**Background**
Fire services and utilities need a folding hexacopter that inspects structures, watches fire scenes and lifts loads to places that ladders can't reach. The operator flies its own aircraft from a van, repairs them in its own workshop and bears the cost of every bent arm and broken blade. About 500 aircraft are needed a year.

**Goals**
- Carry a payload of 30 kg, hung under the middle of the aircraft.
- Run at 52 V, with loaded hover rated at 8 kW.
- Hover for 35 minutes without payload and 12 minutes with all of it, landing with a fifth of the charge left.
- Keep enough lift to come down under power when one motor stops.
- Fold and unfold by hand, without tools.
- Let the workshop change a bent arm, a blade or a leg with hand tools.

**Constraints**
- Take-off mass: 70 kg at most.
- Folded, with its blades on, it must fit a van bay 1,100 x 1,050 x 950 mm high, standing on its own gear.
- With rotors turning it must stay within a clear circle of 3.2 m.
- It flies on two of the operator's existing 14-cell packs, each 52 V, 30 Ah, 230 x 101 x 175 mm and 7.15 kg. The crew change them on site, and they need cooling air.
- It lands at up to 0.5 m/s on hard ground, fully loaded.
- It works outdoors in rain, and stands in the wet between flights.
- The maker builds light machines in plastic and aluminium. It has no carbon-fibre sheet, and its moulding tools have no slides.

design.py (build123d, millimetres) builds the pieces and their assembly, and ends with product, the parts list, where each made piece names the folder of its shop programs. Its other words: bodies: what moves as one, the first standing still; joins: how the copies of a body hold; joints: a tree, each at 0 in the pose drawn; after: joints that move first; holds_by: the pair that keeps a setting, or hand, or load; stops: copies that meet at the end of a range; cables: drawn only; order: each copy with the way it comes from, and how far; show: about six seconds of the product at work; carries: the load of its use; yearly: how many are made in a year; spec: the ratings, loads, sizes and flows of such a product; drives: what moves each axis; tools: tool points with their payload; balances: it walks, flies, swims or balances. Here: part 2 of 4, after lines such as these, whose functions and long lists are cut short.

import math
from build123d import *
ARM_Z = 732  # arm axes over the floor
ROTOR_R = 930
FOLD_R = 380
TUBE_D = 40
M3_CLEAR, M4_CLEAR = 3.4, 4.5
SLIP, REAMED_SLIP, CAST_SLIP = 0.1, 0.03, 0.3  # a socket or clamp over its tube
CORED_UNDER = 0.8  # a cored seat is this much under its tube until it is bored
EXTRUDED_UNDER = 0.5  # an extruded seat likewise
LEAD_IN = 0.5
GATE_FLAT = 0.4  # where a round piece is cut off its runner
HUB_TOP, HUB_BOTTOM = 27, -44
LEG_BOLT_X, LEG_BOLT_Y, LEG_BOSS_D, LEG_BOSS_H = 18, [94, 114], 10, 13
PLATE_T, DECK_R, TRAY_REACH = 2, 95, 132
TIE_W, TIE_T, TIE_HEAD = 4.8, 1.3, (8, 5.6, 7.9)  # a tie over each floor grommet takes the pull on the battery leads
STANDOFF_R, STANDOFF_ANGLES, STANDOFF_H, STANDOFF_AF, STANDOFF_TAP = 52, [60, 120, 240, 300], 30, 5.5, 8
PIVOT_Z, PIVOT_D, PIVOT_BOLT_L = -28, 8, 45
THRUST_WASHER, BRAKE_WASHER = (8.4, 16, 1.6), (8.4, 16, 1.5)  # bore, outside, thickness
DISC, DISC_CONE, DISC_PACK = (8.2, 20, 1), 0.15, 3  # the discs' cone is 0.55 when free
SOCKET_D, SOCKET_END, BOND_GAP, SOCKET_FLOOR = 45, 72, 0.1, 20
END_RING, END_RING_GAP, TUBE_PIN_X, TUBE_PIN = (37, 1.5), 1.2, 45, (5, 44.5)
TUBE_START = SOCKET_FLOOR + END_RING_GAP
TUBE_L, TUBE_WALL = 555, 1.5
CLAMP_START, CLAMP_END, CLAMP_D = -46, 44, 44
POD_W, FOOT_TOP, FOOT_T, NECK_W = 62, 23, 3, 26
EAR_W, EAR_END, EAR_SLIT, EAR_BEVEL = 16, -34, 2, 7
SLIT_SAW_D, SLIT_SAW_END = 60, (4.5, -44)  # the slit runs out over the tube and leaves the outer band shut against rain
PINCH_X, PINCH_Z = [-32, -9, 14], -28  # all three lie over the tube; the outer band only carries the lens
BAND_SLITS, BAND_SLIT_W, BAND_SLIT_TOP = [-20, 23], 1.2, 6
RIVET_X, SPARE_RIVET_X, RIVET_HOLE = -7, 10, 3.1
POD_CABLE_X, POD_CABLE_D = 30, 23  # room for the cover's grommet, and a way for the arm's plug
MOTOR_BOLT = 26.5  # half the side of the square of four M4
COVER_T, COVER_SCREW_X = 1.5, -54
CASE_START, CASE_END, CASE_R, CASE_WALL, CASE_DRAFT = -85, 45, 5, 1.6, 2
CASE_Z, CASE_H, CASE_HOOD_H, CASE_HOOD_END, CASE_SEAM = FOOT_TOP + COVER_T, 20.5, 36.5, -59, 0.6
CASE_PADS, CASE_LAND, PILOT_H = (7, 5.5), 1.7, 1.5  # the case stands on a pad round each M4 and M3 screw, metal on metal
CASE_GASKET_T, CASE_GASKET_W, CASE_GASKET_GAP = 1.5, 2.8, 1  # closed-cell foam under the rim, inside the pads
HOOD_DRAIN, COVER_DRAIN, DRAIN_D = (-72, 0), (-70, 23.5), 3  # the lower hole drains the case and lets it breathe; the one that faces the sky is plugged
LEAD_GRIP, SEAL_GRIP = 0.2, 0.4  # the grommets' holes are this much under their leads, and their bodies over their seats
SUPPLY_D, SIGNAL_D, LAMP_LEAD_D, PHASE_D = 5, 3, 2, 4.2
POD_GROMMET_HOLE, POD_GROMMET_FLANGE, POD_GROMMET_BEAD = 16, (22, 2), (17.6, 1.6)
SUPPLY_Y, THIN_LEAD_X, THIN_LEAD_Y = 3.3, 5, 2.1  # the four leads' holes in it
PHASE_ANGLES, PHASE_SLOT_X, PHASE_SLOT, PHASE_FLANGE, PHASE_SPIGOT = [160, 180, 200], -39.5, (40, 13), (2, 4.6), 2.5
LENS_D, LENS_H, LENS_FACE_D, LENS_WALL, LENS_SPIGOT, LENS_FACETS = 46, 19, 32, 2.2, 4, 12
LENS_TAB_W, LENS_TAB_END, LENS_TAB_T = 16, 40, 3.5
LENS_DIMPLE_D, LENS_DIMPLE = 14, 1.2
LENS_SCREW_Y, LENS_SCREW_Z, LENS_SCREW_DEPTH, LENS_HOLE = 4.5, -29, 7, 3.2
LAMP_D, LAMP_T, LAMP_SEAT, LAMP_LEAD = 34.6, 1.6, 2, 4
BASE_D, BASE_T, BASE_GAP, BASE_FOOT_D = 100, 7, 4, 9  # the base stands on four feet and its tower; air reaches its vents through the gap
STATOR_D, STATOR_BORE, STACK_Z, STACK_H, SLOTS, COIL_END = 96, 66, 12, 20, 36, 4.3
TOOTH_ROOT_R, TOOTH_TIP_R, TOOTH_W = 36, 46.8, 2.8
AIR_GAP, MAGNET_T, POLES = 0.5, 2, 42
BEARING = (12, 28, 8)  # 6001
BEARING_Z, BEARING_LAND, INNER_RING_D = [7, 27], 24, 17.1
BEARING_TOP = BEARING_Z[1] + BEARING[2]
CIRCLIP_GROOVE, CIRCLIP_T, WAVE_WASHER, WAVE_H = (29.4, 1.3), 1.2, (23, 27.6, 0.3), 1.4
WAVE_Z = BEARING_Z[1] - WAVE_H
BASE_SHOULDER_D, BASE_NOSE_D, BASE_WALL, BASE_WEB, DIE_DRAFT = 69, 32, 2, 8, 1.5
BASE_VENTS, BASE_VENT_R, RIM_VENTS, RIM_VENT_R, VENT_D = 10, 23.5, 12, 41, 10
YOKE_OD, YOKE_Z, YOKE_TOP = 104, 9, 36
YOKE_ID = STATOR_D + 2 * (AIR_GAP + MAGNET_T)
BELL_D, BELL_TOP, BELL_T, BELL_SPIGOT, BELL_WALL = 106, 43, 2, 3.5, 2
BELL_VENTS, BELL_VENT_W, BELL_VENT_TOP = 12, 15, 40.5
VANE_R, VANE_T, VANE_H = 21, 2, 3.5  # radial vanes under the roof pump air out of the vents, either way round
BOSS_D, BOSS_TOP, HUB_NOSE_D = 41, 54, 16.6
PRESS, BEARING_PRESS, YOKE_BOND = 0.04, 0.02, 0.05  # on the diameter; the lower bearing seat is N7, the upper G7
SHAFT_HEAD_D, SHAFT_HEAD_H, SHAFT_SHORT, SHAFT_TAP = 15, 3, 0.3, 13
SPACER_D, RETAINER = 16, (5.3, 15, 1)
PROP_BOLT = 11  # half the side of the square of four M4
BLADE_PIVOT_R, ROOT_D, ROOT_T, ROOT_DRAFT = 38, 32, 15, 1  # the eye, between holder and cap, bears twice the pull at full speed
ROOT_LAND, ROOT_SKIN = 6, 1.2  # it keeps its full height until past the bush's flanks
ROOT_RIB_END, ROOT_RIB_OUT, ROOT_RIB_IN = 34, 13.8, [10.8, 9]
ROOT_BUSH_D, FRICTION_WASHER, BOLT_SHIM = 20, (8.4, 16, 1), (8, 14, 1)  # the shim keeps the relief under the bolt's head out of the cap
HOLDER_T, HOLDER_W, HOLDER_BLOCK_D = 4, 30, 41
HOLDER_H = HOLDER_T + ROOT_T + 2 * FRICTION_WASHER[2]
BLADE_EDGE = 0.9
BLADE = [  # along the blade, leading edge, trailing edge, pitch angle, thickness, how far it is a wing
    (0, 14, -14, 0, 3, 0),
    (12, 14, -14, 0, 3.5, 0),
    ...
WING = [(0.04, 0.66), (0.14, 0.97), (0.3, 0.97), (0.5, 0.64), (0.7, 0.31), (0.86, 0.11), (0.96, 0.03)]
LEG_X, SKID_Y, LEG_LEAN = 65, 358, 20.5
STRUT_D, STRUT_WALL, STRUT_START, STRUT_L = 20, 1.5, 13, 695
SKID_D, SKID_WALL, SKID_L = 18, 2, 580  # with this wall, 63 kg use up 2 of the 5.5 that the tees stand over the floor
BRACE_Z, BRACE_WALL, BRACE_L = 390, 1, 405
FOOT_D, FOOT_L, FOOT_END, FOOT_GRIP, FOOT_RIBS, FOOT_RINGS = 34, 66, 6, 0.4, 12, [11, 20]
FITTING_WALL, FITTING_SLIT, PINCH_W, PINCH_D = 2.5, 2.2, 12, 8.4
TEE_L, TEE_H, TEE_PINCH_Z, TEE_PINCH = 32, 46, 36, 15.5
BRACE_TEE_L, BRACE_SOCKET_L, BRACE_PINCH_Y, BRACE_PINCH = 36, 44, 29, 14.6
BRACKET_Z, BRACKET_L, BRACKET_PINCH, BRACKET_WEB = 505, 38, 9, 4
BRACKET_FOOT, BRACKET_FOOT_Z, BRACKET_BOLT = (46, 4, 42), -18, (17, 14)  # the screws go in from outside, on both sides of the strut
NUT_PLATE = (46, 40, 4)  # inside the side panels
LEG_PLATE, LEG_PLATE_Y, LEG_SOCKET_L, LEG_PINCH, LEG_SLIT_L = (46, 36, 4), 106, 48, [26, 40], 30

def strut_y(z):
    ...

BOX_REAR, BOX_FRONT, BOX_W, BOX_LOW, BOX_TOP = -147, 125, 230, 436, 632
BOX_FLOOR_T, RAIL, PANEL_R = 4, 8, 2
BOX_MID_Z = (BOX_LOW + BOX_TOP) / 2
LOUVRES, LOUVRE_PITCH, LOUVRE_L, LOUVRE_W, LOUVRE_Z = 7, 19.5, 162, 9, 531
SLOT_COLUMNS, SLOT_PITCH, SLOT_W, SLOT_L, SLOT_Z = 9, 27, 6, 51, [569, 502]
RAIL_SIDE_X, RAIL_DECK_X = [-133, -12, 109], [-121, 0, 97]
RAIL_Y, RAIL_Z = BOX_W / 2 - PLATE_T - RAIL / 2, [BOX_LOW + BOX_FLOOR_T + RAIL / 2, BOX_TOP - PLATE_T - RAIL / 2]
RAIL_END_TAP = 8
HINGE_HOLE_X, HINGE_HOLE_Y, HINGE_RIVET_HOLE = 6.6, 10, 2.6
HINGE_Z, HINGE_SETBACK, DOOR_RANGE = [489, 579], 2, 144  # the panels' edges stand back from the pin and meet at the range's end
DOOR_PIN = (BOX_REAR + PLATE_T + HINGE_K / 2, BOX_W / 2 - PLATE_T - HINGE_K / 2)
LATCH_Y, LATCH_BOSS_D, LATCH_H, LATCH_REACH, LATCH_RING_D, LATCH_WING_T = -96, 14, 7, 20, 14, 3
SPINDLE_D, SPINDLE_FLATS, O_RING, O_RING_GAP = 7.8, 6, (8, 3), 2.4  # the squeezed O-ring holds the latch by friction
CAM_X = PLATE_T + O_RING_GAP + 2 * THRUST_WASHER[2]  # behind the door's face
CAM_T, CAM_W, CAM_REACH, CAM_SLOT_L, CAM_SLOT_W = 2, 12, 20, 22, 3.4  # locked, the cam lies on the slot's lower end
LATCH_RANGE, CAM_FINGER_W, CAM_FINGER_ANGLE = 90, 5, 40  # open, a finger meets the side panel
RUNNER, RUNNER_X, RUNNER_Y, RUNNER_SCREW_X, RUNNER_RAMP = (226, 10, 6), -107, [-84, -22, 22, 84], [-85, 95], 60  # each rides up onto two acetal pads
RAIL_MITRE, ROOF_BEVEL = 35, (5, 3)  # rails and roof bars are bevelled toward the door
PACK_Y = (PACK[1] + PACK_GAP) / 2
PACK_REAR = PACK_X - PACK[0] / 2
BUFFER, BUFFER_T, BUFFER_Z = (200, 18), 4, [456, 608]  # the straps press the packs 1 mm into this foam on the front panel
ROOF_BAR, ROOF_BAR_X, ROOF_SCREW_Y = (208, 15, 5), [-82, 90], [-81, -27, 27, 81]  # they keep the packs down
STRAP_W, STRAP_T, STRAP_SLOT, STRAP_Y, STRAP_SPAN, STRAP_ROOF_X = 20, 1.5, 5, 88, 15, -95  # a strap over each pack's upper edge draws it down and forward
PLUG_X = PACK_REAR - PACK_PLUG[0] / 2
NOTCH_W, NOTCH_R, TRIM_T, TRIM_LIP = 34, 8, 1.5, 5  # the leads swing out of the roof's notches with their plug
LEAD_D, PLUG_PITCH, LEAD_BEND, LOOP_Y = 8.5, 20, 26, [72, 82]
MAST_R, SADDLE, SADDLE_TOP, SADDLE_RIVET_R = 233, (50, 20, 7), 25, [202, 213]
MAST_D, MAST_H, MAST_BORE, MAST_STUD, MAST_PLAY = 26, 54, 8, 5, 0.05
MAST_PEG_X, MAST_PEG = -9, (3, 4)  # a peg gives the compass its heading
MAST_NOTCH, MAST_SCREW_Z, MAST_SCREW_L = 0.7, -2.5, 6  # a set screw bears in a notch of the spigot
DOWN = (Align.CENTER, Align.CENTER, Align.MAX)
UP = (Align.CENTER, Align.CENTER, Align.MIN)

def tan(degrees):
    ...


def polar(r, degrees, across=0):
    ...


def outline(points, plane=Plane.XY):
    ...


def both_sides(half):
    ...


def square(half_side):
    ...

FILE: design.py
def make_arm_tube():
    """Along x, from its inner end; the pin's hole is drilled through the bonded socket, the rivet's through the pod's clamp once the motor is aligned."""
    with BuildPart() as tube:
        with BuildSketch(Plane.YZ):
            Circle(TUBE_D / 2)
            Circle(TUBE_D / 2 - TUBE_WALL, mode=Mode.SUBTRACT)
        extrude(amount=TUBE_L)
        with Locations(Location((ROTOR_R + RIVET_X - FOLD_R - TUBE_START, 0, 0), (90, 0, 0))):
            Cylinder(RIVET_HOLE / 2, TUBE_D, align=UP, mode=Mode.SUBTRACT)
        with Locations(Location((TUBE_PIN_X - TUBE_START, 0, 0), (90, 0, 0))):
            Cylinder(TUBE_PIN[0] / 2, SOCKET_D, mode=Mode.SUBTRACT)
    return tube.part


def make_tube_pin():
    with BuildPart() as pin:
        Cylinder(TUBE_PIN[0] / 2 - 0.02, TUBE_PIN[1])
        chamfer(pin.edges().filter_by(GeomType.CIRCLE), 0.3)
    return pin.part


# ---------------------------------------------------------------- pod

def clamp_section(machined=True):
    """The extrusion: a ring with a rib for the pinch ears, under a flat foot; the tube's seat is bored."""
    with BuildSketch() as section:
        Circle(CLAMP_D / 2)
        with Locations((0, FOOT_TOP)):
            Rectangle(POD_W, FOOT_T, align=(Align.CENTER, Align.MAX))
            Rectangle(NECK_W, FOOT_TOP / 2, align=(Align.CENTER, Align.MAX))
        Rectangle(EAR_W, -EAR_END, align=(Align.CENTER, Align.MAX))
        fillet(section.vertices(), 1)
        Circle((TUBE_D + (SLIP if machined else -EXTRUDED_UNDER)) / 2, mode=Mode.SUBTRACT)
    return section.sketch


def make_pod_clamp():
    with BuildPart() as clamp:
        with BuildSketch(Plane.YZ.offset(CLAMP_START)):
            add(clamp_section())
        extrude(amount=CLAMP_END - CLAMP_START)
        with BuildSketch(Plane.XZ):
            with Locations((SLIT_SAW_END[0] + CLAMP_START, SLIT_SAW_END[1])):
                SlotCenterToCenter(-2 * CLAMP_START, SLIT_SAW_D)
        extrude(amount=EAR_SLIT / 2, both=True, mode=Mode.SUBTRACT)
        extrude(outline([(CLAMP_START, EAR_END), (CLAMP_START + EAR_BEVEL, EAR_END), (CLAMP_START, EAR_END + EAR_BEVEL)], Plane.XZ), EAR_W, both=True, mode=Mode.SUBTRACT)
        with Locations(*[(x, 0, BAND_SLIT_TOP) for x in BAND_SLITS]):
            Box(BAND_SLIT_W, POD_W, POD_W, align=DOWN, mode=Mode.SUBTRACT)
        with Locations(*[Location((x, 0, PINCH_Z), (90, 0, 0)) for x in PINCH_X]):
            Cylinder(M4_CLEAR / 2, EAR_W / 2, align=UP, mode=Mode.SUBTRACT)
            Cylinder(4 / 2, EAR_W / 2, align=DOWN, mode=Mode.SUBTRACT)  # M4
        with Locations(*[Location((x, 0, 0), (90, 0, 0)) for x in (RIVET_X, SPARE_RIVET_X)]):
            Cylinder(RIVET_HOLE / 2, CLAMP_D, align=UP, mode=Mode.SUBTRACT)
        with Locations(*[(x, y, FOOT_TOP) for x, y in square(MOTOR_BOLT)]):
            Hole(M4_CLEAR / 2, FOOT_T + 1)
        with Locations((POD_CABLE_X, 0, FOOT_TOP)):
            Hole(POD_CABLE_D / 2, FOOT_TOP / 2)
        with Locations(*[Location((CLAMP_END, y, LENS_SCREW_Z), (0, 90, 0)) for y in (-LENS_SCREW_Y, LENS_SCREW_Y)]):
            Hole(2.5 / 2, LENS_SCREW_DEPTH)  # M2.5
    return clamp.part


def case_plan(inset=0):
    with BuildSketch() as plan:
        with Locations(((CASE_START + CASE_END) / 2, 0)):
            RectangleRounded(CASE_END - CASE_START - 2 * inset, POD_W - 2 * inset, CASE_R - inset)
    return plan.sketch


def cover_screws():
    return [(COVER_SCREW_X, y) for y in (-MOTOR_BOLT, MOTOR_BOLT)]


def phase_leads():
    """Each runs through a vent of the motor base."""
    return [polar(RIM_VENT_R, angle) for angle in PHASE_ANGLES]


def case_pads(more=0):
    """Round each screw, and out through the case's side."""
    with BuildSketch() as pads:
        for places, width in zip((square(MOTOR_BOLT), cover_screws()), CASE_PADS):
            with Locations(*[(x, math.copysign(POD_W / 2, y)) for x, y in places]):
                SlotCenterToCenter(POD_W - 2 * MOTOR_BOLT, width + 2 * more, 90)
    return pads.sketch


def make_case_gasket():
    play = 0.2
    with BuildPart() as gasket:
        with BuildSketch() as plan:
            add(case_plan(play) - case_pads(play))
            add(case_plan(play + CASE_GASKET_W) - case_pads(CASE_LAND + LEAD_IN), mode=Mode.SUBTRACT)
        extrude(amount=CASE_GASKET_T)
    return gasket.part


def make_pod_grommet():
    """Snaps into the cover, which lies from z = 0 to its thickness, and grips each lead in a hole of its own."""
    seat, (flange, low), (bead, high) = (POD_GROMMET_HOLE + SEAL_GRIP) / 2, POD_GROMMET_FLANGE, POD_GROMMET_BEAD
    with BuildPart() as grommet:
        revolve(outline([(0, -low), (flange / 2, -low), (flange / 2, 0), (seat, 0), (seat, COVER_T), (bead / 2, COVER_T), (bead / 2, COVER_T + 0.4),
                         (POD_GROMMET_HOLE / 2 - 0.2, COVER_T + high), (0, COVER_T + high)], Plane.XZ))
        for x, y, d in ((0, -SUPPLY_Y, SUPPLY_D), (0, SUPPLY_Y, SUPPLY_D), (THIN_LEAD_X, THIN_LEAD_Y, SIGNAL_D), (THIN_LEAD_X, -THIN_LEAD_Y, LAMP_LEAD_D)):
            with Locations((x, y)):
                Hole((d - LEAD_GRIP) / 2)
    return grommet.part


def phase_slot(more=0):
    with BuildSketch() as slot:
        with Locations((PHASE_SLOT_X, 0)):
            SlotOverall(PHASE_SLOT[0] + 2 * more, PHASE_SLOT[1] + 2 * more, 90)
    return slot.sketch


def make_phase_grommet():
    """The motor base squeezes its flange onto the case's roof, which lies at z = 0; the holes flare where the leads bend away."""
    with BuildPart() as grommet:
        extrude(phase_slot(PHASE_FLANGE[0]), PHASE_FLANGE[1])
        extrude(phase_slot(SEAL_GRIP / 2), -PHASE_SPIGOT)
        with Locations(*[(x, y, -PHASE_SPIGOT) for x, y in phase_leads()]):
            Hole((PHASE_D - LEAD_GRIP) / 2)
            Cone(PHASE_D / 2 + 1.5, (PHASE_D - LEAD_GRIP) / 2, PHASE_SPIGOT + 1, align=UP, mode=Mode.SUBTRACT)
    return grommet.part


def make_case_cover():
    with BuildPart() as cover:
        extrude(case_plan(), COVER_T)
        with Locations(*square(MOTOR_BOLT)):
            Hole(M4_CLEAR / 2)
        with Locations(*cover_screws()):
            Hole(M3_CLEAR / 2)
        with Locations((POD_CABLE_X, 0)):
            Hole(POD_GROMMET_HOLE / 2)
        with Locations(COVER_DRAIN):
            Hole(DRAIN_D / 2)
    return cover.part


def case_form(wall=0):
    """The controller case with its hood over the capacitors, which stands back by a seam; with a wall, the room in it."""
    low, high, step = CASE_H - wall, CASE_HOOD_H - wall, CASE_HOOD_END - wall
    with BuildPart() as form:
        extrude(case_plan(wall + CASE_SEAM), high, taper=CASE_DRAFT)
        fillet(form.edges().group_by(Axis.Z)[-1], 2.5 - 0.8 * wall)
        with BuildSketch(Plane.XZ) as shelf:
            add(outline([(step, high + 1), (step + (high - low) * tan(2 * CASE_DRAFT), low), (2 * CASE_END, low), (2 * CASE_END, high + 1)]))
            fillet(shelf.vertices().group_by(Axis.Y)[0].sort_by(Axis.X)[0], 1 + wall)
        extrude(amount=POD_W, both=True, mode=Mode.SUBTRACT)
        extrude(case_plan(wall), low, taper=CASE_DRAFT)
    return form.part


def case_openings():
    """The phase grommet's slot in the roof and the drain in the hood; both widen outward by the draft."""
    with BuildPart() as openings:
        extrude(Pos(0, 0, CASE_H - CASE_WALL) * phase_slot(), CASE_WALL, taper=-CASE_DRAFT)
        with Locations((*HOOD_DRAIN, CASE_HOOD_H)):
            Cone(DRAIN_D / 2, DRAIN_D / 2 + CASE_WALL * tan(CASE_DRAFT), CASE_WALL, align=DOWN)
    return openings.part


def make_controller_case(machined=True):
    """Open underneath; its pads lie on z = 0."""
    with BuildPart() as room:
        add(case_form(CASE_WALL))
        extrude(case_pads(CASE_LAND), CASE_H, taper=-CASE_DRAFT, mode=Mode.SUBTRACT)
    with BuildPart() as case:
        add(case_form())
        add(room.part, mode=Mode.SUBTRACT)
        extrude(case_plan(-1) - case_pads(), CASE_GASKET_GAP, mode=Mode.SUBTRACT)
        with Locations((0, 0, CASE_H)):
            Cone(BEARING[1] / 2 - SLIP, BEARING[1] / 2 - 2 * SLIP, PILOT_H, align=UP)  # pilot of the motor base
            Cone(BEARING[1] / 2 - 2.2, BEARING[1] / 2 - 2, PILOT_H, align=UP, mode=Mode.SUBTRACT)
        add(case_openings(), mode=Mode.SUBTRACT)
        with Locations(*square(MOTOR_BOLT)):
            Cone(M4_CLEAR / 2 - 0.1, M4_CLEAR / 2 - 0.6, CASE_H, align=UP, mode=Mode.SUBTRACT)  # cored, then drilled
        if machined:
            with Locations(*square(MOTOR_BOLT)):
                Hole(M4_CLEAR / 2)
            with Locations(*cover_screws()):
                Cylinder(3 / 2, 9, align=UP, mode=Mode.SUBTRACT)  # M3
    return case.part


def make_lens():
    """Along z, from the face that lies on the clamp; the tab points to -y."""
    spigot, r, face = (TUBE_D - 2 * SLIP) / 2, LENS_D / 2, LENS_FACE_D / 2
    shoulder = LENS_H - (r - face) * 0.9
    dimple = [(0, LENS_H - LENS_DIMPLE), (LENS_DIMPLE_D / 2 - LENS_DIMPLE, LENS_H - LENS_DIMPLE), (LENS_DIMPLE_D / 2, LENS_H)]
    skin = [*dimple, (face, LENS_H), (r - 0.5, shoulder), (r, 0), (spigot, 0), (spigot - 0.2, -LENS_SPIGOT), (LAMP_D / 2 + 0.3, -LENS_SPIGOT),
            (LAMP_D / 2 + 0.1, LAMP_SEAT), (0, LAMP_SEAT)]
    room = [(0, 0), (LAMP_D / 2 - 1, 0), (LAMP_D / 2 - 1, LAMP_SEAT), (LAMP_D / 2 - 1.3, shoulder), (face - 2.5, LENS_H - LENS_WALL),
            *[(x and x + 1, z - LENS_WALL) for x, z in reversed(dimple)]]
    with BuildPart() as lens:
        revolve(outline(skin, Plane.XZ))
        # Deep flutes round the dome spread the light and keep its wall even
        with BuildSketch(Plane.XY.offset(LENS_H)):
            with PolarLocations(r + 0.6, LENS_FACETS, 15):
                Circle(4.6)
        extrude(amount=LENS_TAB_T - LENS_H, taper=2, mode=Mode.SUBTRACT)
        with BuildSketch() as tab:
            Rectangle(LENS_TAB_W, LENS_TAB_END, align=(Align.CENTER, Align.MAX))
            fillet(tab.vertices().group_by(Axis.Y)[0], 6)
            Circle(r - 2, mode=Mode.SUBTRACT)
        extrude(amount=LENS_TAB_T, taper=1)
        revolve(outline(room, Plane.XZ), mode=Mode.SUBTRACT)
        with Locations((-LENS_SCREW_Y, LENS_SCREW_Z), (LENS_SCREW_Y, LENS_SCREW_Z)):
            Hole(LENS_HOLE / 2)
    return lens.part


def make_lamp_board():
    with BuildPart() as board:
        Cylinder(LAMP_D / 2, LAMP_T, align=UP)
    return board.part


# ---------------------------------------------------------------- motor

def base_seat():
    """(r, z) of the stator's seat, from its top down to the shoulder."""
    top, seat = STACK_Z + STACK_H, STATOR_BORE / 2 - 0.02
    return [(seat - LEAD_IN, top), (seat, top - LEAD_IN), (seat, STACK_Z)]


def base_bore():
    """(r, z) of both bearing seats, upward."""
    seat, slide, land, low = (BEARING[1] - BEARING_PRESS) / 2, (BEARING[1] + REAMED_SLIP) / 2, BEARING_LAND / 2, BEARING_Z[0] + BEARING[2]
    return [(seat + LEAD_IN, 0), (seat, LEAD_IN), (seat, low), (land, low), (land, WAVE_Z), (slide, WAVE_Z), (slide, BEARING_TOP - LEAD_IN), (slide + LEAD_IN, BEARING_TOP)]


def make_motor_base(machined=True):
    """Bearing tower and stator ring stand on a vented web, and the web on four feet."""
    top, lean = STACK_Z + STACK_H, tan(DIE_DRAFT)
    nose, ring, shoulder = BASE_NOSE_D / 2, STATOR_BORE / 2 - BASE_WALL, BASE_SHOULDER_D / 2
    cast_seat = [(STATOR_BORE / 2 + 0.4, top), (STATOR_BORE / 2 + 0.4 + STACK_H * lean, STACK_Z + 0.4), (shoulder, STACK_Z + 0.4)]
    seat, land, low, high = BEARING[1] / 2, BEARING_LAND / 2, BEARING_Z[0] + BEARING[2] - 0.4, WAVE_Z + 0.4
    cast_bore = [(seat + LEAD_IN, 0), (seat - 0.3, LEAD_IN + 0.3), (seat - 0.9, low), (land - 0.3, low), (land - 0.7, (low + high) / 2), (land - 0.3, high), (seat - 0.8, high), (seat - 0.3, BEARING_TOP)]
    side = [(nose, BEARING_TOP), (nose + (BEARING_TOP - BASE_WEB) * lean, BASE_WEB), (ring - (top - BASE_WEB) * lean, BASE_WEB), (ring, top),
            *([*base_seat(), (shoulder, STACK_Z)] if machined else cast_seat), (shoulder + 0.2, BASE_T), (BASE_D / 2, BASE_T), (BASE_D / 2, BASE_GAP), (nose + 1, BASE_GAP), (nose + 0.5, 0)]
    with BuildPart() as base:
        revolve(outline([*side, *(base_bore() if machined else cast_bore)], Plane.XZ))
        vents = [polar(BASE_VENT_R, 360 * k / BASE_VENTS) for k in range(BASE_VENTS)] + [polar(RIM_VENT_R, 90 * k + turn) for k in range(RIM_VENTS // 3) for turn in (-20, 0, 20)]
        with Locations(*[(x, y, BASE_GAP) for x, y in vents]):
            Cone(VENT_D / 2, VENT_D / 2 + 2 * (BASE_WEB - BASE_GAP) * lean, BASE_WEB - BASE_GAP, align=UP, mode=Mode.SUBTRACT)
        with Locations(*square(MOTOR_BOLT)):
            Cone(BASE_FOOT_D / 2, BASE_FOOT_D / 2 + 2 * BASE_GAP * lean, BASE_GAP, align=UP)
        split(bisect_by=Plane.XZ.offset(GATE_FLAT - BASE_D / 2), keep=Keep.TOP)
        if machined:
            with Locations((0, 0, BEARING_Z[0])):
                Cylinder(CIRCLIP_GROOVE[0] / 2, CIRCLIP_GROOVE[1], align=DOWN, mode=Mode.SUBTRACT)
            with Locations(*square(MOTOR_BOLT)):
                Hole(4 / 2)  # M4
    return base.part


def make_stator():
    with BuildPart() as stack:
        with BuildSketch(Plane.XY.offset(STACK_Z)):
            Circle(STATOR_D / 2)
            Circle(TOOTH_TIP_R, mode=Mode.SUBTRACT)
            with PolarLocations(STATOR_D / 2, SLOTS, 180 / SLOTS):
                Rectangle(6, 1.8, mode=Mode.SUBTRACT)
            Circle(TOOTH_ROOT_R)
            with PolarLocations((TOOTH_ROOT_R + TOOTH_TIP_R) / 2, SLOTS):
                Rectangle(TOOTH_TIP_R - TOOTH_ROOT_R + 1, TOOTH_W)
            Circle(STATOR_BORE / 2, mode=Mode.SUBTRACT)
        extrude(amount=STACK_H)
    return stack.part


def make_winding():
    """A coil round each tooth, and the ring that joins them into three phases."""
    inner, outer = TOOTH_ROOT_R + 0.2, TOOTH_TIP_R - 0.3
    with BuildPart() as coil:
        with BuildSketch(Plane.YZ.offset(inner)):
            with Locations((0, STACK_Z + STACK_H / 2)):
                wide = 2 * inner * tan(180 / SLOTS) - 0.2
                add(outline([(x * wide / 2 * k, y * (STACK_H / 2 + COIL_END - 1.8 * k + 0.9)) for x, y, k in
                             ((1, -1, 1), (1, 1, 1), (1, 1, 0.5), (-1, 1, 0.5), (-1, 1, 1), (-1, -1, 1), (-1, -1, 0.5), (1, -1, 0.5))]))
                Rectangle(TOOTH_W, STACK_H, mode=Mode.SUBTRACT)
        extrude(amount=outer - inner)
    with BuildPart() as winding:
        with PolarLocations(0, SLOTS):
            add(coil.part)
        revolve(outline([(inner + 1, STACK_Z - 2), (outer - 1, STACK_Z - 2), (outer - 1, STACK_Z - 1), (inner + 1, STACK_Z - 1)], Plane.XZ))
    return winding.part


def make_magnet_ring():
    with BuildPart() as ring:
        with BuildSketch(Plane.XY.offset(STACK_Z)):
            Circle(YOKE_ID / 2 - 0.02)
            Circle(STATOR_D / 2 + AIR_GAP, mode=Mode.SUBTRACT)
            with PolarLocations(STATOR_D / 2 + AIR_GAP, POLES):
                Rectangle(2 * (MAGNET_T - 0.5), 1.2, mode=Mode.SUBTRACT)
        extrude(amount=STACK_H)
    return ring.part


def make_rotor_yoke():
    with BuildPart() as yoke:
        with Locations((0, 0, YOKE_Z)):
            Cylinder(YOKE_OD / 2, YOKE_TOP - YOKE_Z, align=UP)
        Hole(YOKE_ID / 2)
        chamfer(yoke.edges().filter_by(GeomType.CIRCLE), 0.3)
    return yoke.part

def bell_spigot(stock=0):
    """(r, z) from the spigot's end up and out over the shoulder that the yoke meets."""
    spigot, low = (YOKE_ID - YOKE_BOND) / 2 + stock, YOKE_TOP - BELL_SPIGOT
    return [(spigot - LEAD_IN, low), (spigot, low + LEAD_IN), (spigot, YOKE_TOP - stock), (BELL_D / 2 + stock, YOKE_TOP - stock)]


def bell_outside(stock=0):
    """(r, z) from the rim over the roof and up the boss; all of it is turned, so that the bell runs true."""
    rim, boss = BELL_D / 2, BOSS_D / 2
    return [(r + stock, z + stock) for r, z in ((rim, BELL_TOP - 1), (rim - 1, BELL_TOP), (boss + 1, BELL_TOP), (boss, BELL_TOP + 1), (boss, BOSS_TOP))]


def make_bell(machined=True):
    stock, low, roof = 0 if machined else 0.5, YOKE_TOP - BELL_SPIGOT, BELL_TOP - BELL_T
    rim, nose, inner = BELL_D / 2, HUB_NOSE_D / 2, YOKE_ID / 2 - BELL_WALL
    top = [*bell_outside(stock), (0, BOSS_TOP + stock)]
    under = [(0, BEARING_TOP - stock), (nose, BEARING_TOP - stock), (nose, roof - 1), (nose + 1, roof), (inner - 1, roof), (inner, roof - 1), (inner, low)]
    with BuildPart() as bell:
        revolve(outline([*under, *bell_spigot(stock), *top], Plane.XZ))
        with Locations((0, 0, roof)), PolarLocations(VANE_R, BELL_VENTS, 180 / BELL_VENTS):
            Box(inner + 0.5 - VANE_R, VANE_T, VANE_H, align=(Align.MIN, Align.CENTER, Align.MAX))
        with Locations((0, 0, BELL_VENT_TOP)), PolarLocations(rim, BELL_VENTS):
            Box(12, BELL_VENT_W, 10, align=DOWN, mode=Mode.SUBTRACT)
        if machined:
            Hole(BEARING[0] / 2)
            with Locations(*square(PROP_BOLT)):
                Hole(4 / 2)  # M4
    return bell.part


def shaft_outside():
    r, low, top = BEARING[0] / 2, BEARING_Z[0] + SHAFT_SHORT, BOSS_TOP + SHAFT_HEAD_H
    return [(r - LEAD_IN, low), (r, low + LEAD_IN), (r, BEARING_TOP), (r + PRESS / 2, BEARING_TOP + 1), (r + PRESS / 2, BOSS_TOP), (SHAFT_HEAD_D / 2 - 0.02, BOSS_TOP), (SHAFT_HEAD_D / 2 - 0.02, top - LEAD_IN), (SHAFT_HEAD_D / 2 - LEAD_IN, top)]


def make_motor_shaft():
    side = shaft_outside()
    with BuildPart() as shaft:
        revolve(outline([(0, side[0][1]), *side, (0, side[-1][1])], Plane.XZ))
        with Locations((0, 0, side[0][1])):
            Cylinder(5 / 2, SHAFT_TAP, align=UP, mode=Mode.SUBTRACT)  # M5
    return shaft.part


def make_bearing_spacer():
    with BuildPart() as spacer:
        Cylinder(SPACER_D / 2, BEARING_Z[1] - BEARING_Z[0] - BEARING[2], align=UP)
        Hole((BEARING[0] + 2 * SLIP) / 2)
    return spacer.part


# ---------------------------------------------------------------- propeller

def holder_plan():
    with BuildSketch() as plan:
        SlotCenterToCenter(2 * BLADE_PIVOT_R, HOLDER_W)
    return plan.sketch


def make_blade_cap():
    with BuildPart() as cap:
        extrude(holder_plan(), HOLDER_T)
        Hole(SHAFT_HEAD_D / 2)
        with Locations((-BLADE_PIVOT_R, 0), (BLADE_PIVOT_R, 0)):
            Hole(PIVOT_D / 2)
        with Locations(*square(PROP_BOLT)):
            Hole(M4_CLEAR / 2)
    return cap.part


def make_blade_holder():
    """The block between the blades keeps the cap's distance and stops the folding blades; each bolt's shoulder stands in both plates."""
    with BuildPart() as holder:
        extrude(holder_plan(), HOLDER_T)
        with BuildSketch():
            Circle(HOLDER_BLOCK_D / 2)
            add(holder_plan(), mode=Mode.INTERSECT)
        extrude(amount=HOLDER_H)
        Hole(SHAFT_HEAD_D / 2)
        with Locations((-BLADE_PIVOT_R, 0), (BLADE_PIVOT_R, 0)):
            Hole(PIVOT_D / 2)
        with Locations(*square(PROP_BOLT)):
            Hole(M4_CLEAR / 2)
    return holder.part


def blade_section(along, lead, trail, attack, thick, wing, hand):
    """A flat-bottomed wing section that fades into the oval of the neck."""
    def side(way, share):
        bulge = [(u, wing * f + (1 - wing) * (4 * u * (1 - u)) ** 0.4) for u, f in WING]
        spots = [(lead + (trail - lead) * u, BLADE_EDGE / 2 + (thick - BLADE_EDGE) * share * f) for u, f in [(0, 0), *bulge, (1, 0)]]
        return [(y, hand * (y * tan(attack) + way * z)) for y, z in spots]

    back, face = side(1, 0.5 + 0.35 * wing), side(-1, 0.5 - 0.35 * wing)
    with BuildSketch(Plane.YZ.offset(along)) as section:
        with BuildLine():
            steps = [0, 0.12, 0.25, 0.38, 0.52, 0.66, 0.79, 0.9, 1]
            add(Edge.make_spline([Vector(p) for p in back], parameters=steps))
            Line(back[-1], face[-1])
            add(Edge.make_spline([Vector(p) for p in face], parameters=steps))
            Line(face[0], back[0])
        make_face()
    return section.sketch.face()


def make_blade():
    """Along x from its pivot; it leads with +y and pulls toward +z. The eye runs out in two ribs along the neck, which is a thin web between them."""
    r = ROOT_D / 2
    with BuildPart() as blade:
        with BuildSketch() as eye:
            with BuildLine():
                Polyline(*both_sides([(0, r), (ROOT_RIB_END, ROOT_RIB_OUT)]))
                ThreePointArc((0, -r), (-r, 0), (0, r))
            make_face()
            add(outline(both_sides([(0, ROOT_RIB_IN[0]), (ROOT_RIB_END, ROOT_RIB_IN[1])])), mode=Mode.SUBTRACT)
            Circle(ROOT_BUSH_D / 2 + ROOT_SKIN)
            fillet(eye.vertices().filter_by_position(Axis.X, 1, r), 0.6)
        extrude(amount=ROOT_T / 2, taper=ROOT_DRAFT)
        mirror(about=Plane.XY)
        extrude(outline(both_sides([(-ROOT_D, ROOT_T / 2), (ROOT_LAND, ROOT_T / 2), (ROOT_RIB_END, 1)]), Plane.XZ), ROOT_D, both=True, mode=Mode.INTERSECT)
        loft([blade_section(*row, 1) for row in BLADE])
        Cylinder(ROOT_BUSH_D / 2, ROOT_T, mode=Mode.SUBTRACT)
        split(bisect_by=Plane.YZ.offset(GATE_FLAT - r), keep=Keep.TOP)
    return blade.part


def make_blade_bush():
    """The root is moulded round it; it spreads the blade's 3.65 kN and takes the whole squeeze of the friction washers."""
    with BuildPart() as bush:
        Cylinder(ROOT_BUSH_D / 2, ROOT_T)
        Hole(PIVOT_D / 2)
    return bush.part


def make_hanging_blade():
    """The other hand: it pulls toward its motor."""
    standing = make_blade()
    with BuildPart() as blade:
        mirror(standing, Plane.XY)
    return blade.part


# ---------------------------------------------------------------- landing gear

LEANING = Rot(LEG_LEAN, 0, 0)  # z along a left strut, y outboard


def make_tube(d, wall, length):
    with BuildPart() as tube:
        Cylinder(d / 2, length, align=UP)
        Hole(d / 2 - wall)
    return tube.part


def make_strut():
    return make_tube(STRUT_D, STRUT_WALL, STRUT_L)


def make_skid():
    return make_tube(SKID_D, SKID_WALL, SKID_L)


def make_brace():
    return make_tube(SKID_D, BRACE_WALL, BRACE_L)


def pinch_holes(seats):
    """An M3 pinch screw's way from each seat: clear as far as the slit, tapped beyond."""
    with BuildPart() as holes:
        with Locations(*seats):
            Cylinder(M3_CLEAR / 2, PINCH_W / 2, align=DOWN)
            Cylinder(3 / 2, PINCH_W, align=DOWN)
    return holes.part


def skid_tee_pinches():
    return [Location((x, -PINCH_W / 2, TEE_PINCH_Z), (90, 0, 0)) for x in (-TEE_PINCH, TEE_PINCH)]


def make_skid_tee(machined=True):
    """Wraps the skid, which lies along x in a bored seat; two screws draw it shut, first round the skid and then round the strut."""
    with BuildPart() as tee:
        Cylinder(SKID_D / 2 + FITTING_WALL, TEE_L, rotation=(0, 90, 0))
        Cylinder(STRUT_D / 2 + FITTING_WALL, TEE_H, align=UP)
        with BuildSketch(Plane.XZ):
            with Locations((0, TEE_PINCH_Z)):
                SlotCenterToCenter(2 * TEE_PINCH, PINCH_D)
        extrude(amount=PINCH_W / 2, both=True)
        Cylinder((SKID_D + (REAMED_SLIP if machined else -CORED_UNDER)) / 2, TEE_L, rotation=(0, 90, 0), mode=Mode.SUBTRACT)
        with Locations((0, 0, STRUT_START)):
            Cylinder((STRUT_D + CAST_SLIP) / 2, TEE_H, align=UP, mode=Mode.SUBTRACT)
        Box(2 * TEE_L, FITTING_SLIT, TEE_H, align=UP, mode=Mode.SUBTRACT)
        if machined:
            add(pinch_holes(skid_tee_pinches()), mode=Mode.SUBTRACT)
    return tee.part


def brace_tee_pinches():
    return [Location((PINCH_W / 2, -BRACE_PINCH_Y, z), (0, 90, 0)) for z in (-BRACE_PINCH, BRACE_PINCH)]


def make_brace_tee(machined=True):
    """Wraps the strut; the brace's socket points to -y."""
    with BuildPart() as tee:
        with Locations(LEANING):
            Cylinder(STRUT_D / 2 + FITTING_WALL, BRACE_TEE_L)
        with Locations(Rot(90, 0, 0)):
            Cylinder(SKID_D / 2 + FITTING_WALL, BRACE_SOCKET_L, align=UP)
        with BuildSketch(Plane.YZ):
            with Locations((-BRACE_PINCH_Y, 0)):
                SlotCenterToCenter(2 * BRACE_PINCH, PINCH_D, 90)
        extrude(amount=PINCH_W / 2, both=True)
        with Locations(Location((0, BRACE_L / 2 - strut_y(BRACE_Z), 0), (90, 0, 0))):
            Cylinder((SKID_D + CAST_SLIP) / 2, BRACE_SOCKET_L, align=UP, mode=Mode.SUBTRACT)
        with Locations(LEANING * Pos(0, 1 - STRUT_D / 2, 0)):
            Box(FITTING_SLIT, BRACE_SOCKET_L, 3 * BRACE_TEE_L, align=(Align.CENTER, Align.MAX, Align.CENTER), mode=Mode.SUBTRACT)
        if machined:
            with Locations(LEANING):
                Cylinder((STRUT_D + REAMED_SLIP) / 2, 2 * BRACE_TEE_L, mode=Mode.SUBTRACT)
            add(pinch_holes(brace_tee_pinches()), mode=Mode.SUBTRACT)
    return tee.part


def strut_pinches(places):
    return [LEANING * Location((PINCH_W / 2, TEE_PINCH, z), (0, 90, 0)) for z in places]


def strut_ears(places):
    """Pinch ears on the outboard side of a sleeve."""
    with BuildPart() as ears:
        with BuildSketch(Plane.YZ):
            with Locations(*[(TEE_PINCH * 0.75, z) for z in places]):
                SlotCenterToCenter(TEE_PINCH / 2, PINCH_D)
        extrude(amount=PINCH_W / 2, both=True)
    return LEANING * ears.part


def bracket_holes():
    return [(x * BRACKET_BOLT[0], z * BRACKET_BOLT[1]) for x, z in square(1)]


def bracket_bolts():
    """On the foot's outer face; z points away from the box."""
    return [Location((x, BOX_W / 2 + BRACKET_FOOT[1] - strut_y(BRACKET_Z), BRACKET_FOOT_Z + z), (-90, 0, 0)) for x, z in bracket_holes()]


def make_box_bracket(machined=True):
    wall, places = BOX_W / 2 - strut_y(BRACKET_Z), (-BRACKET_PINCH, BRACKET_PINCH)
    top, low = BRACKET_FOOT_Z + BRACKET_FOOT[2] / 2 - 2, BRACKET_FOOT_Z - BRACKET_FOOT[2] / 2 + 2
    with BuildPart() as bracket:
        with Locations(LEANING):
            Cylinder(STRUT_D / 2 + FITTING_WALL, BRACKET_L)
        add(strut_ears(places))
        extrude(outline([(wall, top), (wall, low), (-20, -23), (-3, -18), (-6, -3), (-20, -8)], Plane.YZ), BRACKET_WEB / 2, both=True)
        with BuildSketch(Plane.XZ.offset(-wall)):
            with Locations((0, BRACKET_FOOT_Z)):
                RectangleRounded(BRACKET_FOOT[0], BRACKET_FOOT[2], 5)
        extrude(amount=-BRACKET_FOOT[1])
        gusset = [(BRACKET_FOOT[0] / 2 - 3, wall + BRACKET_FOOT[1]), (BRACKET_WEB, -3)]
        extrude(outline([*gusset, *[(-x, y) for x, y in gusset[::-1]]], Plane.XY.offset(BRACKET_FOOT_Z)), FITTING_WALL / 2, both=True)
        with Locations(LEANING):
            Cylinder((STRUT_D + CAST_SLIP) / 2, 2 * BRACKET_L, mode=Mode.SUBTRACT)
            Box(FITTING_SLIT, BRACKET_L, 2 * BRACKET_L, align=(Align.CENTER, Align.MIN, Align.CENTER), mode=Mode.SUBTRACT)
        if machined:
            add(pinch_holes(strut_pinches(places)), mode=Mode.SUBTRACT)
            with Locations(*bracket_bolts()):
                Hole(M4_CLEAR / 2, BRACKET_FOOT[1])
    return bracket.part


def make_nut_plate():
    with BuildPart() as plate:
        Box(*NUT_PLATE, align=UP)
        with Locations(*bracket_holes()):
            Hole(4 / 2)  # M4
    return plate.part


def leg_socket_floor():
    """How far down the strut's axis the strut ends, from the hub's underside."""
    return (ARM_Z + HUB_BOTTOM - FOOT_D / 2) / math.cos(math.radians(LEG_LEAN)) - STRUT_START - STRUT_L


def leg_socket_bolts():
    return [(x, y - strut_y(ARM_Z + HUB_BOTTOM)) for x in (-LEG_BOLT_X, LEG_BOLT_X) for y in LEG_BOLT_Y]


def make_leg_socket(machined=True):
    """The origin lies where the strut's axis meets the hub; the strut's seat is bored, since its slit ends blind."""
    places, seat = [-z for z in LEG_PINCH], (STRUT_D + REAMED_SLIP) / 2
    with BuildPart() as socket:
        with Locations(LEANING * Pos(0, 0, -LEG_SOCKET_L)):
            Cylinder(STRUT_D / 2 + FITTING_WALL, 2 * LEG_SOCKET_L, align=UP)
        split(bisect_by=Plane.XY, keep=Keep.BOTTOM)
        with BuildSketch():
            with Locations((0, LEG_PLATE_Y - strut_y(ARM_Z + HUB_BOTTOM))):
                RectangleRounded(*LEG_PLATE[:2], 5)
        extrude(amount=-LEG_PLATE[2])
        add(strut_ears(places))
        with Locations(LEANING * Pos(0, 0, -leg_socket_floor())):
            Cylinder(seat if machined else (STRUT_D - CORED_UNDER) / 2, LEG_SOCKET_L, align=DOWN, mode=Mode.SUBTRACT)
            Cylinder(STRUT_D / 2 - STRUT_WALL, LEG_SOCKET_L, align=UP, mode=Mode.SUBTRACT)
        with Locations(LEANING * Pos(0, 0, LEG_SLIT_L - LEG_SOCKET_L)):
            Box(FITTING_SLIT, LEG_SOCKET_L, LEG_SOCKET_L, align=(Align.CENTER, Align.MIN, Align.MAX), mode=Mode.SUBTRACT)
        if machined:
            with Locations(LEANING * Pos(0, 0, -LEG_SOCKET_L)):
                Cone(seat + LEAD_IN, seat - LEAD_IN, 2 * LEAD_IN, align=UP, mode=Mode.SUBTRACT)  # the strut's lead-in
            add(pinch_holes(strut_pinches(places)), mode=Mode.SUBTRACT)
            with Locations(*leg_socket_bolts()):
                Hole(M4_CLEAR / 2, LEG_PLATE[2])
    return socket.part


def make_foot():
    """Along z, from its mouth."""
    with BuildPart() as foot:
        Cylinder(FOOT_D / 2, FOOT_L, align=UP)
        fillet(foot.edges().filter_by(GeomType.CIRCLE), 2.5)
        with Locations(*[(0, 0, FOOT_L - z) for z in FOOT_RINGS]):
            Torus(FOOT_D / 2 + 0.4, 0.8, mode=Mode.SUBTRACT)
        with PolarLocations(FOOT_D / 2 + 0.5, FOOT_RIBS, 15):
            Cylinder(1.6, FOOT_L - FOOT_RINGS[1] - 3, align=UP, mode=Mode.SUBTRACT)
        Cylinder((SKID_D - FOOT_GRIP) / 2, FOOT_L - FOOT_END, align=UP, mode=Mode.SUBTRACT)
    return foot.part


# ---------------------------------------------------------------- battery box
# Panels lie flat on z = 0; their x and y are the aircraft's x (or y) and z, or its x and y.

RAIL_START, RAIL_END, STRAP_X = DOOR_PIN[0], BOX_FRONT - PLATE_T, PACK_REAR - STRAP_SPAN - STRAP_T


def panel_plan(x0, x1, y0, y1):
    with BuildSketch() as plan:
        with Locations(((x0 + x1) / 2, (y0 + y1) / 2)):
            RectangleRounded(x1 - x0, y1 - y0, PANEL_R)
    return plan.sketch


def hinge_rivets(along):
    return [(along, z + dz - BOX_MID_Z) for z in HINGE_Z for dz in (-HINGE_HOLE_Y, HINGE_HOLE_Y)]


def make_side_panel(hinged):
    high = (BOX_TOP - BOX_LOW) / 2
    columns = [(k - (SLOT_COLUMNS - 1) / 2) * SLOT_PITCH for k in range(SLOT_COLUMNS)]
    slots = [(x, z - BOX_MID_Z) for x in columns for z in SLOT_Z if z == SLOT_Z[0] or abs(abs(x) - LEG_X) > BRACKET_FOOT[0] / 2 + 2]
    with BuildPart() as panel:
        with BuildSketch():
            add(panel_plan(RAIL_START + HINGE_SETBACK if hinged else BOX_REAR + PLATE_T, RAIL_END, -high, high))
            with Locations(*slots):
                SlotOverall(SLOT_L, SLOT_W, 90, mode=Mode.SUBTRACT)
            if not hinged:
                with Locations((BOX_REAR + CAM_X + CAM_T / 2, (CAM_SLOT_L - CAM_W - CAM_SLOT_W) / 2 + math.sqrt(CAM_SLOT_W**2 - CAM_T**2) / 2)):
                    SlotOverall(CAM_SLOT_L, CAM_SLOT_W, 90, mode=Mode.SUBTRACT)
        extrude(amount=PLATE_T)
        with Locations(*[(x, z - BOX_MID_Z) for x in RAIL_SIDE_X for z in RAIL_Z]):
            Hole(M3_CLEAR / 2)
        with Locations(*[(leg + x, BRACKET_Z + BRACKET_FOOT_Z + z - BOX_MID_Z) for leg in (-LEG_X, LEG_X) for x, z in bracket_holes()]):
            Hole(M4_CLEAR / 2)
        if hinged:
            with Locations(*hinge_rivets(DOOR_PIN[0] + HINGE_HOLE_X)):
                Hole(HINGE_RIVET_HOLE / 2)
    return panel.part


def make_hinge_side():
    return make_side_panel(True)


def make_latch_side():
    return make_side_panel(False)


def louvred_plan(left_edge):
    with BuildSketch() as plan:
        add(panel_plan(-BOX_W / 2, left_edge, (BOX_LOW - BOX_TOP) / 2, (BOX_TOP - BOX_LOW) / 2))
        with Locations((0, LOUVRE_Z - BOX_MID_Z)), GridLocations(0, LOUVRE_PITCH, 1, LOUVRES):
            RectangleRounded(LOUVRE_L, LOUVRE_W, 3.5, mode=Mode.SUBTRACT)
    return plan.sketch


def make_door():
    with BuildPart() as door:
        extrude(louvred_plan(DOOR_PIN[1] - HINGE_SETBACK), PLATE_T)
        with Locations(*hinge_rivets(DOOR_PIN[1] - HINGE_HOLE_X)):
            Hole(HINGE_RIVET_HOLE / 2)
        with Locations((LATCH_Y, 0)):
            Hole(8 / 2)
    return door.part


def make_front_panel():
    with BuildPart() as panel:
        extrude(louvred_plan(BOX_W / 2), PLATE_T)
        with Locations(*[(y, z - BOX_MID_Z) for y in (-RAIL_Y, RAIL_Y) for z in RAIL_Z]):
            Hole(M3_CLEAR / 2)
    return panel.part


def deck_screws():
    return [(x, y) for x in RAIL_DECK_X for y in (-RAIL_Y, RAIL_Y)]


def box_deck_plan(strap_front):
    """Floor or roof; each strap is drawn tight round the web between two slots."""
    with BuildSketch() as plan:
        add(panel_plan(RAIL_START, RAIL_END, PLATE_T - BOX_W / 2, BOX_W / 2 - PLATE_T))
        with Locations((STRAP_X + STRAP_T - STRAP_SLOT / 2, 0), (strap_front - STRAP_T + STRAP_SLOT / 2, 0)), GridLocations(0, 2 * STRAP_Y, 1, 2):
            SlotCenterToCenter(STRAP_W, STRAP_SLOT, 90, mode=Mode.SUBTRACT)
        with Locations(*deck_screws()):
            Circle(M3_CLEAR / 2, mode=Mode.SUBTRACT)
    return plan.sketch


def lead_notch(more=0):
    """Open toward the door; the origin lies between the two leads."""
    with BuildSketch() as notch:
        with Locations((NOTCH_R + more, 0)):
            RectangleRounded(3 * NOTCH_W, NOTCH_W + 2 * more, NOTCH_R + more, align=(Align.MAX, Align.CENTER))
    return notch.sketch


def make_box_top():
    with BuildPart() as panel:
        with BuildSketch():
            add(box_deck_plan(STRAP_ROOF_X))
            with Locations((PLUG_X, -PACK_Y), (PLUG_X, PACK_Y)):
                add(lead_notch(), mode=Mode.SUBTRACT)
        extrude(amount=PLATE_T)
        with Locations(*[(x, y) for x in ROOF_BAR_X for y in ROOF_SCREW_Y]):
            Hole(M3_CLEAR / 2)
    return panel.part


def roof_bar_section():
    half, low = ROOF_BAR[1] / 2, -ROOF_BAR[2]
    return [(-half, 0), (-half, low + ROOF_BEVEL[1]), (ROOF_BEVEL[0] - half, low), (half, low), (half, 0)]


def make_roof_bar():
    """Along the aircraft's y; its top lies on z = 0."""
    with BuildPart() as bar:
        extrude(outline(roof_bar_section(), Plane.XZ), ROOF_BAR[0] / 2, both=True)
        with Locations(*[(0, y) for y in ROOF_SCREW_Y]):
            Hole(3 / 2)  # M3
    return bar.part


def runner_screws():
    return [(x, y) for y in RUNNER_Y for x in RUNNER_SCREW_X]


def make_box_floor():
    with BuildPart() as panel:
        extrude(box_deck_plan(PACK_REAR), BOX_FLOOR_T)
        with Locations(*runner_screws()):
            Hole(M3_CLEAR / 2)
    return panel.part


def make_box_rail():
    """Along the aircraft's x; the side panel lies at +y."""
    half = RAIL / 2
    with BuildPart() as rail:
        extrude(outline([(RAIL_START, half), (RAIL_START + RAIL * tan(RAIL_MITRE), -half), (RAIL_END, -half), (RAIL_END, half)]), half, both=True)
        with Locations(*[(x, 0, 0) for x in RAIL_DECK_X], *[Location((x, 0, 0), (90, 0, 0)) for x in RAIL_SIDE_X]):
            Cylinder(3 / 2, RAIL, mode=Mode.SUBTRACT)  # M3
        with Locations(Location((RAIL_END, 0, 0), (0, 90, 0))):
            Cylinder(3 / 2, RAIL_END_TAP, align=DOWN, mode=Mode.SUBTRACT)  # M3
    return rail.part


def make_battery_pad():
    """A runner along the aircraft's x, with a ramp toward the door."""
    length, wide, high = RUNNER
    with BuildPart() as pad:
        extrude(outline([(RUNNER_X, 0), (RUNNER_X + length, 0), (RUNNER_X + length, high), (RUNNER_X + high * tan(RUNNER_RAMP), high)], Plane.XZ), wide / 2, both=True)
        with Locations(*[(x, 0) for x in RUNNER_SCREW_X]):
            Hole(3 / 2)  # M3
    return pad.part


def make_battery_buffer():
    with BuildPart() as buffer:
        with BuildSketch():
            RectangleRounded(*BUFFER, 3)
        extrude(amount=BUFFER_T)
    return buffer.part


def spindle_flats(play=0):
    with BuildSketch() as section:
        Circle((SPINDLE_D + play) / 2)
        Rectangle(2 * SPINDLE_D, SPINDLE_FLATS + play, mode=Mode.INTERSECT)
    return section.sketch


def make_latch_wing(machined=True):
    """The door's face lies on z = 0 and the spindle points to +z; the wing and the cam point to +x."""
    with BuildPart() as wing:
        Cylinder(LATCH_BOSS_D / 2, LATCH_H, align=DOWN)
        fillet(wing.edges().group_by(Axis.Z)[0], 1.5)
        with BuildSketch(Plane.XY.offset(-LATCH_H)):
            Rectangle(LATCH_REACH, LATCH_BOSS_D / 2, align=(Align.MIN, Align.CENTER))
            with Locations((LATCH_REACH, 0)):
                Circle(LATCH_RING_D / 2)
                Circle(LATCH_RING_D / 2 - LATCH_WING_T, mode=Mode.SUBTRACT)
        extrude(amount=LATCH_WING_T)
        Cylinder(SPINDLE_D / 2, CAM_X, align=UP)
        extrude(spindle_flats(), CAM_X + CAM_T - CAST_SLIP)
        if machined:
            with Locations((0, 0, CAM_X + CAM_T)):
                Hole(3 / 2, 8)  # M3
    return wing.part


def make_latch_cam():
    finger = (BOX_W / 2 - PLATE_T + LATCH_Y - SLIP - CAM_FINGER_W / 2) / math.cos(math.radians(CAM_FINGER_ANGLE))
    with BuildPart() as cam:
        with BuildSketch():
            RectangleRounded(CAM_REACH, CAM_W, 1.5, align=(Align.MIN, Align.CENTER))
            with PolarLocations(finger / 2, 1, LATCH_RANGE + CAM_FINGER_ANGLE):
                SlotCenterToCenter(finger, CAM_FINGER_W)
            Circle(THRUST_WASHER[1] / 2)
            add(spindle_flats(CAST_SLIP), mode=Mode.SUBTRACT)
        extrude(amount=CAM_T)
    return cam.part


def make_mast_saddle():
    """Sits on the left stub; the origin lies on the stub's axis under the antenna."""
    with BuildPart() as saddle:
        with BuildSketch(Plane.XY.offset(SADDLE_TOP)):
            with Locations((MAST_D / 2 - SADDLE[0] / 2, 0)):
                RectangleRounded(*SADDLE[:2], 4)
        extrude(amount=-SADDLE[2])
        Cylinder(TUBE_D / 2, 3 * SADDLE[0], rotation=(0, 90, 0), mode=Mode.SUBTRACT)
        Hole(MAST_BORE / 2)
        with Locations((MAST_PEG_X, 0)):
            Hole(MAST_PEG[0] / 2)
        with Locations(Location((0, 0, SADDLE_TOP + MAST_SCREW_Z), (90, 0, 0))):
            Cylinder(3 / 2, SADDLE[1], align=UP, mode=Mode.SUBTRACT)  # M3
        with Locations(*[(r - MAST_R, 0) for r in SADDLE_RIVET_R]):
            Hole(RIVET_HOLE / 2)
    return saddle.part


# ---------------------------------------------------------------- bought parts

def make_screw(d, length, button=False):
    """ISO 4762, or ISO 7380 with a button head."""
    head, high, key = ({2.5: (4.7, 1.4, 1.5), 3: (5.7, 1.65, 2), 4: (7.6, 2.2, 2.5), 5: (9.5, 2.75, 3)} if button else {3: (5.5, 3, 2.5), 4: (7, 4, 3)})[d]
    crown = [(head / 2, 0.15 * high), (0.4 * head, 0.65 * high), (0.22 * head, high)] if button else [(head / 2, 0.9 * high), (0.45 * head, high)]
    with BuildPart() as screw:
        revolve(outline([(0, -length), (0.39 * d, -length), (d / 2, 0.12 * d - length), (d / 2, 0), (head / 2, 0), *crown, (0, high)], Plane.XZ))
        with BuildSketch(Plane.XY.offset(high)):
            RegularPolygon(key / 2, 6, major_radius=False)
        extrude(amount=-0.55 * high, mode=Mode.SUBTRACT)
    return screw.part


def make_set_screw(d, length):
    """ISO 4026."""
    with BuildPart() as screw:
        Cylinder(d / 2, length, align=DOWN)
        chamfer(screw.edges().sort_by(Axis.Z)[0], d / 6)
        with BuildSketch():
            RegularPolygon(d / 4, 6, major_radius=False)
        extrude(amount=-2 * d / 3, mode=Mode.SUBTRACT)
    return screw.part


def make_lock_nut(d):
    """ISO 10511."""
    flats, steel, high = {4: (7, 3.2, 5), 6: (10, 5.2, 7)}[d]
    with BuildPart() as nut:
        with BuildSketch():
            RegularPolygon(flats / 2, 6, major_radius=False)
        extrude(amount=steel)
        with Locations((0, 0, steel)):
            Cone(0.47 * flats, 0.4 * flats, high - steel, align=UP)
        Hole(d / 2)
    return nut.part


def make_ring(bore, outside, thick):
    with BuildPart() as ring:
        Cylinder(outside / 2, thick, align=UP)
        Hole(bore / 2)
    return ring.part


def make_o_ring(bore, cord):
    with BuildPart() as ring:
        Torus((bore + cord) / 2, cord / 2)
    return ring.part


def make_disc_spring():
    """DIN 2093, as pressed; its outer edge stands on z = 0."""
    inner, outer, thick = DISC[0] / 2, DISC[1] / 2, DISC[2]
    with BuildPart() as disc:
        revolve(outline([(outer, 0), (outer, thick), (inner, thick + DISC_CONE), (inner, DISC_CONE)], Plane.XZ))
    return disc.part


def make_wave_washer():
    """Three waves, pressed from 3.4 to its working height."""
    def rim(d):
        wave = (WAVE_H - WAVE_WASHER[2]) / 2
        return Edge.make_spline([(*polar(d / 2, angle), wave + polar(wave, 3 * angle)[0]) for angle in range(0, 360, 10)], periodic=True)

    with BuildPart() as washer:
        extrude(Face.make_surface_from_curves(rim(WAVE_WASHER[0]), rim(WAVE_WASHER[1])), WAVE_WASHER[2], dir=(0, 0, 1))
    return washer.part


def make_circlip():
    """DIN 472, sprung into its groove."""
    outer, back, lug, gap, eye = CIRCLIP_GROOVE[0] / 2, 2.9, 4.8, 5.4, 2
    eyes = [(side * (gap / 2 + eye), -math.sqrt((outer - lug + eye) ** 2 - (gap / 2 + eye) ** 2)) for side in (-1, 1)]
    with BuildPart() as clip:
        with BuildSketch():
            Circle(outer)
            with Locations((0, -0.2 * back)):
                Circle(outer - 0.8 * back, mode=Mode.SUBTRACT)
            Rectangle(gap, 2 * outer, align=(Align.CENTER, Align.MAX), mode=Mode.SUBTRACT)
            with Locations(*eyes):
                Circle(eye - 0.1)
                Circle(eye / 2, mode=Mode.SUBTRACT)
        extrude(amount=CIRCLIP_T)
    return clip.part


def make_insert(d, outside, length):
    with BuildPart() as insert:
        Cylinder(outside / 2, length, align=DOWN)
        Hole(d / 2)
    return insert.part


def make_shoulder_screw(length):
    """ISO 7379, 8 mm shoulder, M6; the shoulder's end lies on z = 0."""
    r = PIVOT_D / 2 - 0.02
    side = [(0, -11), (2.4, -11), (3, -10.4), (3, -2.6), (2.29, -2.6), (2.29, 0), (r - 0.24, 0), (r, 0.24), (r, length - 2), (3.76, length - 2), (3.76, length),
            (6.5, length), (6.5, length + 5), (6, length + 5.5), (0, length + 5.5)]
    with BuildPart() as screw:
        revolve(outline(side, Plane.XZ))
        with BuildSketch(Plane.XY.offset(length + 5.5)):
            RegularPolygon(2, 6, major_radius=False)
        extrude(amount=-3.3, mode=Mode.SUBTRACT)
    return screw.part


def rivet_grip(head_r):
    """From a blind rivet's head to where its bulb meets the 40 mm tube's curved bore."""
    return head_r - (TUBE_D / 2 - TUBE_WALL) + 0.15


def make_rivet_body(grip):
    """Blind rivet of 3 mm, as set."""
    back = -grip
    with BuildPart() as body:
        with BuildSketch(Plane.XZ):
            with BuildLine():
                Polyline((3.15, 0.45), (3.15, 0), (1.5, 0), (1.5, back))
                Spline((1.5, back), (2.15, back - 1.2), (1.62, back - 3), tangents=((1, 0), (-0.2, -1)))
                Polyline((1.62, back - 3), (1, back - 3), (1, 1.3))
                ThreePointArc((1, 1.3), (2.02, 1.06), (3.15, 0.45))
            make_face()
        revolve(axis=Axis.Z)
    return body.part


def make_rivet_mandrel(grip):
    with BuildPart() as mandrel:
        with Locations((0, 0, -grip - 3)):
            Cylinder(1, grip + 3.39, align=UP)
            Cylinder(1.38, 1.2, align=DOWN)
        fillet(mandrel.edges().group_by(Axis.Z)[0], 0.75)
    return mandrel.part


def make_rivet(grip):
    side = [(0, 1.5), (1.3, 1.1), (2.2, 0), (1.25, 0), (1.25, -grip), (2.2, -grip), (1.3, -grip - 1.1), (0, -grip - 1.5)]
    with BuildPart() as rivet:
        revolve(outline(side, Plane.XZ))
    return rivet.part


def make_standoff():
    with BuildPart() as standoff:
        Cylinder(0.59 * STANDOFF_AF, STANDOFF_H, align=UP)
        chamfer(standoff.edges().filter_by(GeomType.CIRCLE), 0.08 * STANDOFF_AF)
        with BuildSketch():
            RegularPolygon(STANDOFF_AF / 2, 6, major_radius=False, rotation=30)
        extrude(amount=STANDOFF_H, mode=Mode.INTERSECT)
        with Locations((0, 0, 0), (0, 0, STANDOFF_H - STANDOFF_TAP)):
            Cylinder(3 / 2, STANDOFF_TAP, align=UP, mode=Mode.SUBTRACT)
    return standoff.part


def make_grommet(size):
    """The panel lies from z = 0 to its thickness."""
    hole, bore, outside, lip = size
    with BuildPart() as grommet:
        with Locations((0, 0, -lip), (0, 0, PLATE_T)):
            Cylinder(outside / 2, lip, align=UP)
        fillet(grommet.edges().filter_by(GeomType.CIRCLE), 0.4 * lip)
        Cylinder(hole / 2, PLATE_T, align=UP)
        Hole(bore / 2)
        fillet(grommet.edges().filter_by(GeomType.CIRCLE).filter_by(lambda edge: abs(edge.radius - bore / 2) < 0.01), 0.2 * lip)
    return grommet.part

def make_edge_trim():
    """A rubber channel laid round a notch of the box's roof, which lies from z = 0 to its thickness."""
    with BuildPart() as trim:
        extrude(Pos(0, 0, -TRIM_T) * lead_notch(TRIM_LIP), TRIM_T)
        extrude(lead_notch(), PLATE_T)
        extrude(Pos(0, 0, PLATE_T) * lead_notch(TRIM_LIP), TRIM_T)
        extrude(lead_notch(-TRIM_T), 2 * PLATE_T, both=True, mode=Mode.SUBTRACT)
        split(bisect_by=Plane.YZ.offset(RAIL_START - PLUG_X), keep=Keep.TOP)
    return trim.part


def make_lead_tie():
    """Drawn tight round two upright leads; its head stands on z = 0."""
    with BuildPart() as tie:
        with BuildSketch(Plane.XY.offset(TIE_HEAD[2] / 2)):
            SlotCenterToCenter(LEAD_D, LEAD_D + 2 * TIE_T, 90)
            SlotCenterToCenter(LEAD_D, LEAD_D, 90, mode=Mode.SUBTRACT)
        extrude(amount=TIE_W / 2, both=True)
        with Locations((0, LEAD_D + TIE_T / 2, 0)):
            Box(*TIE_HEAD, align=(Align.CENTER, Align.MIN, Align.MIN))
    return tie.part
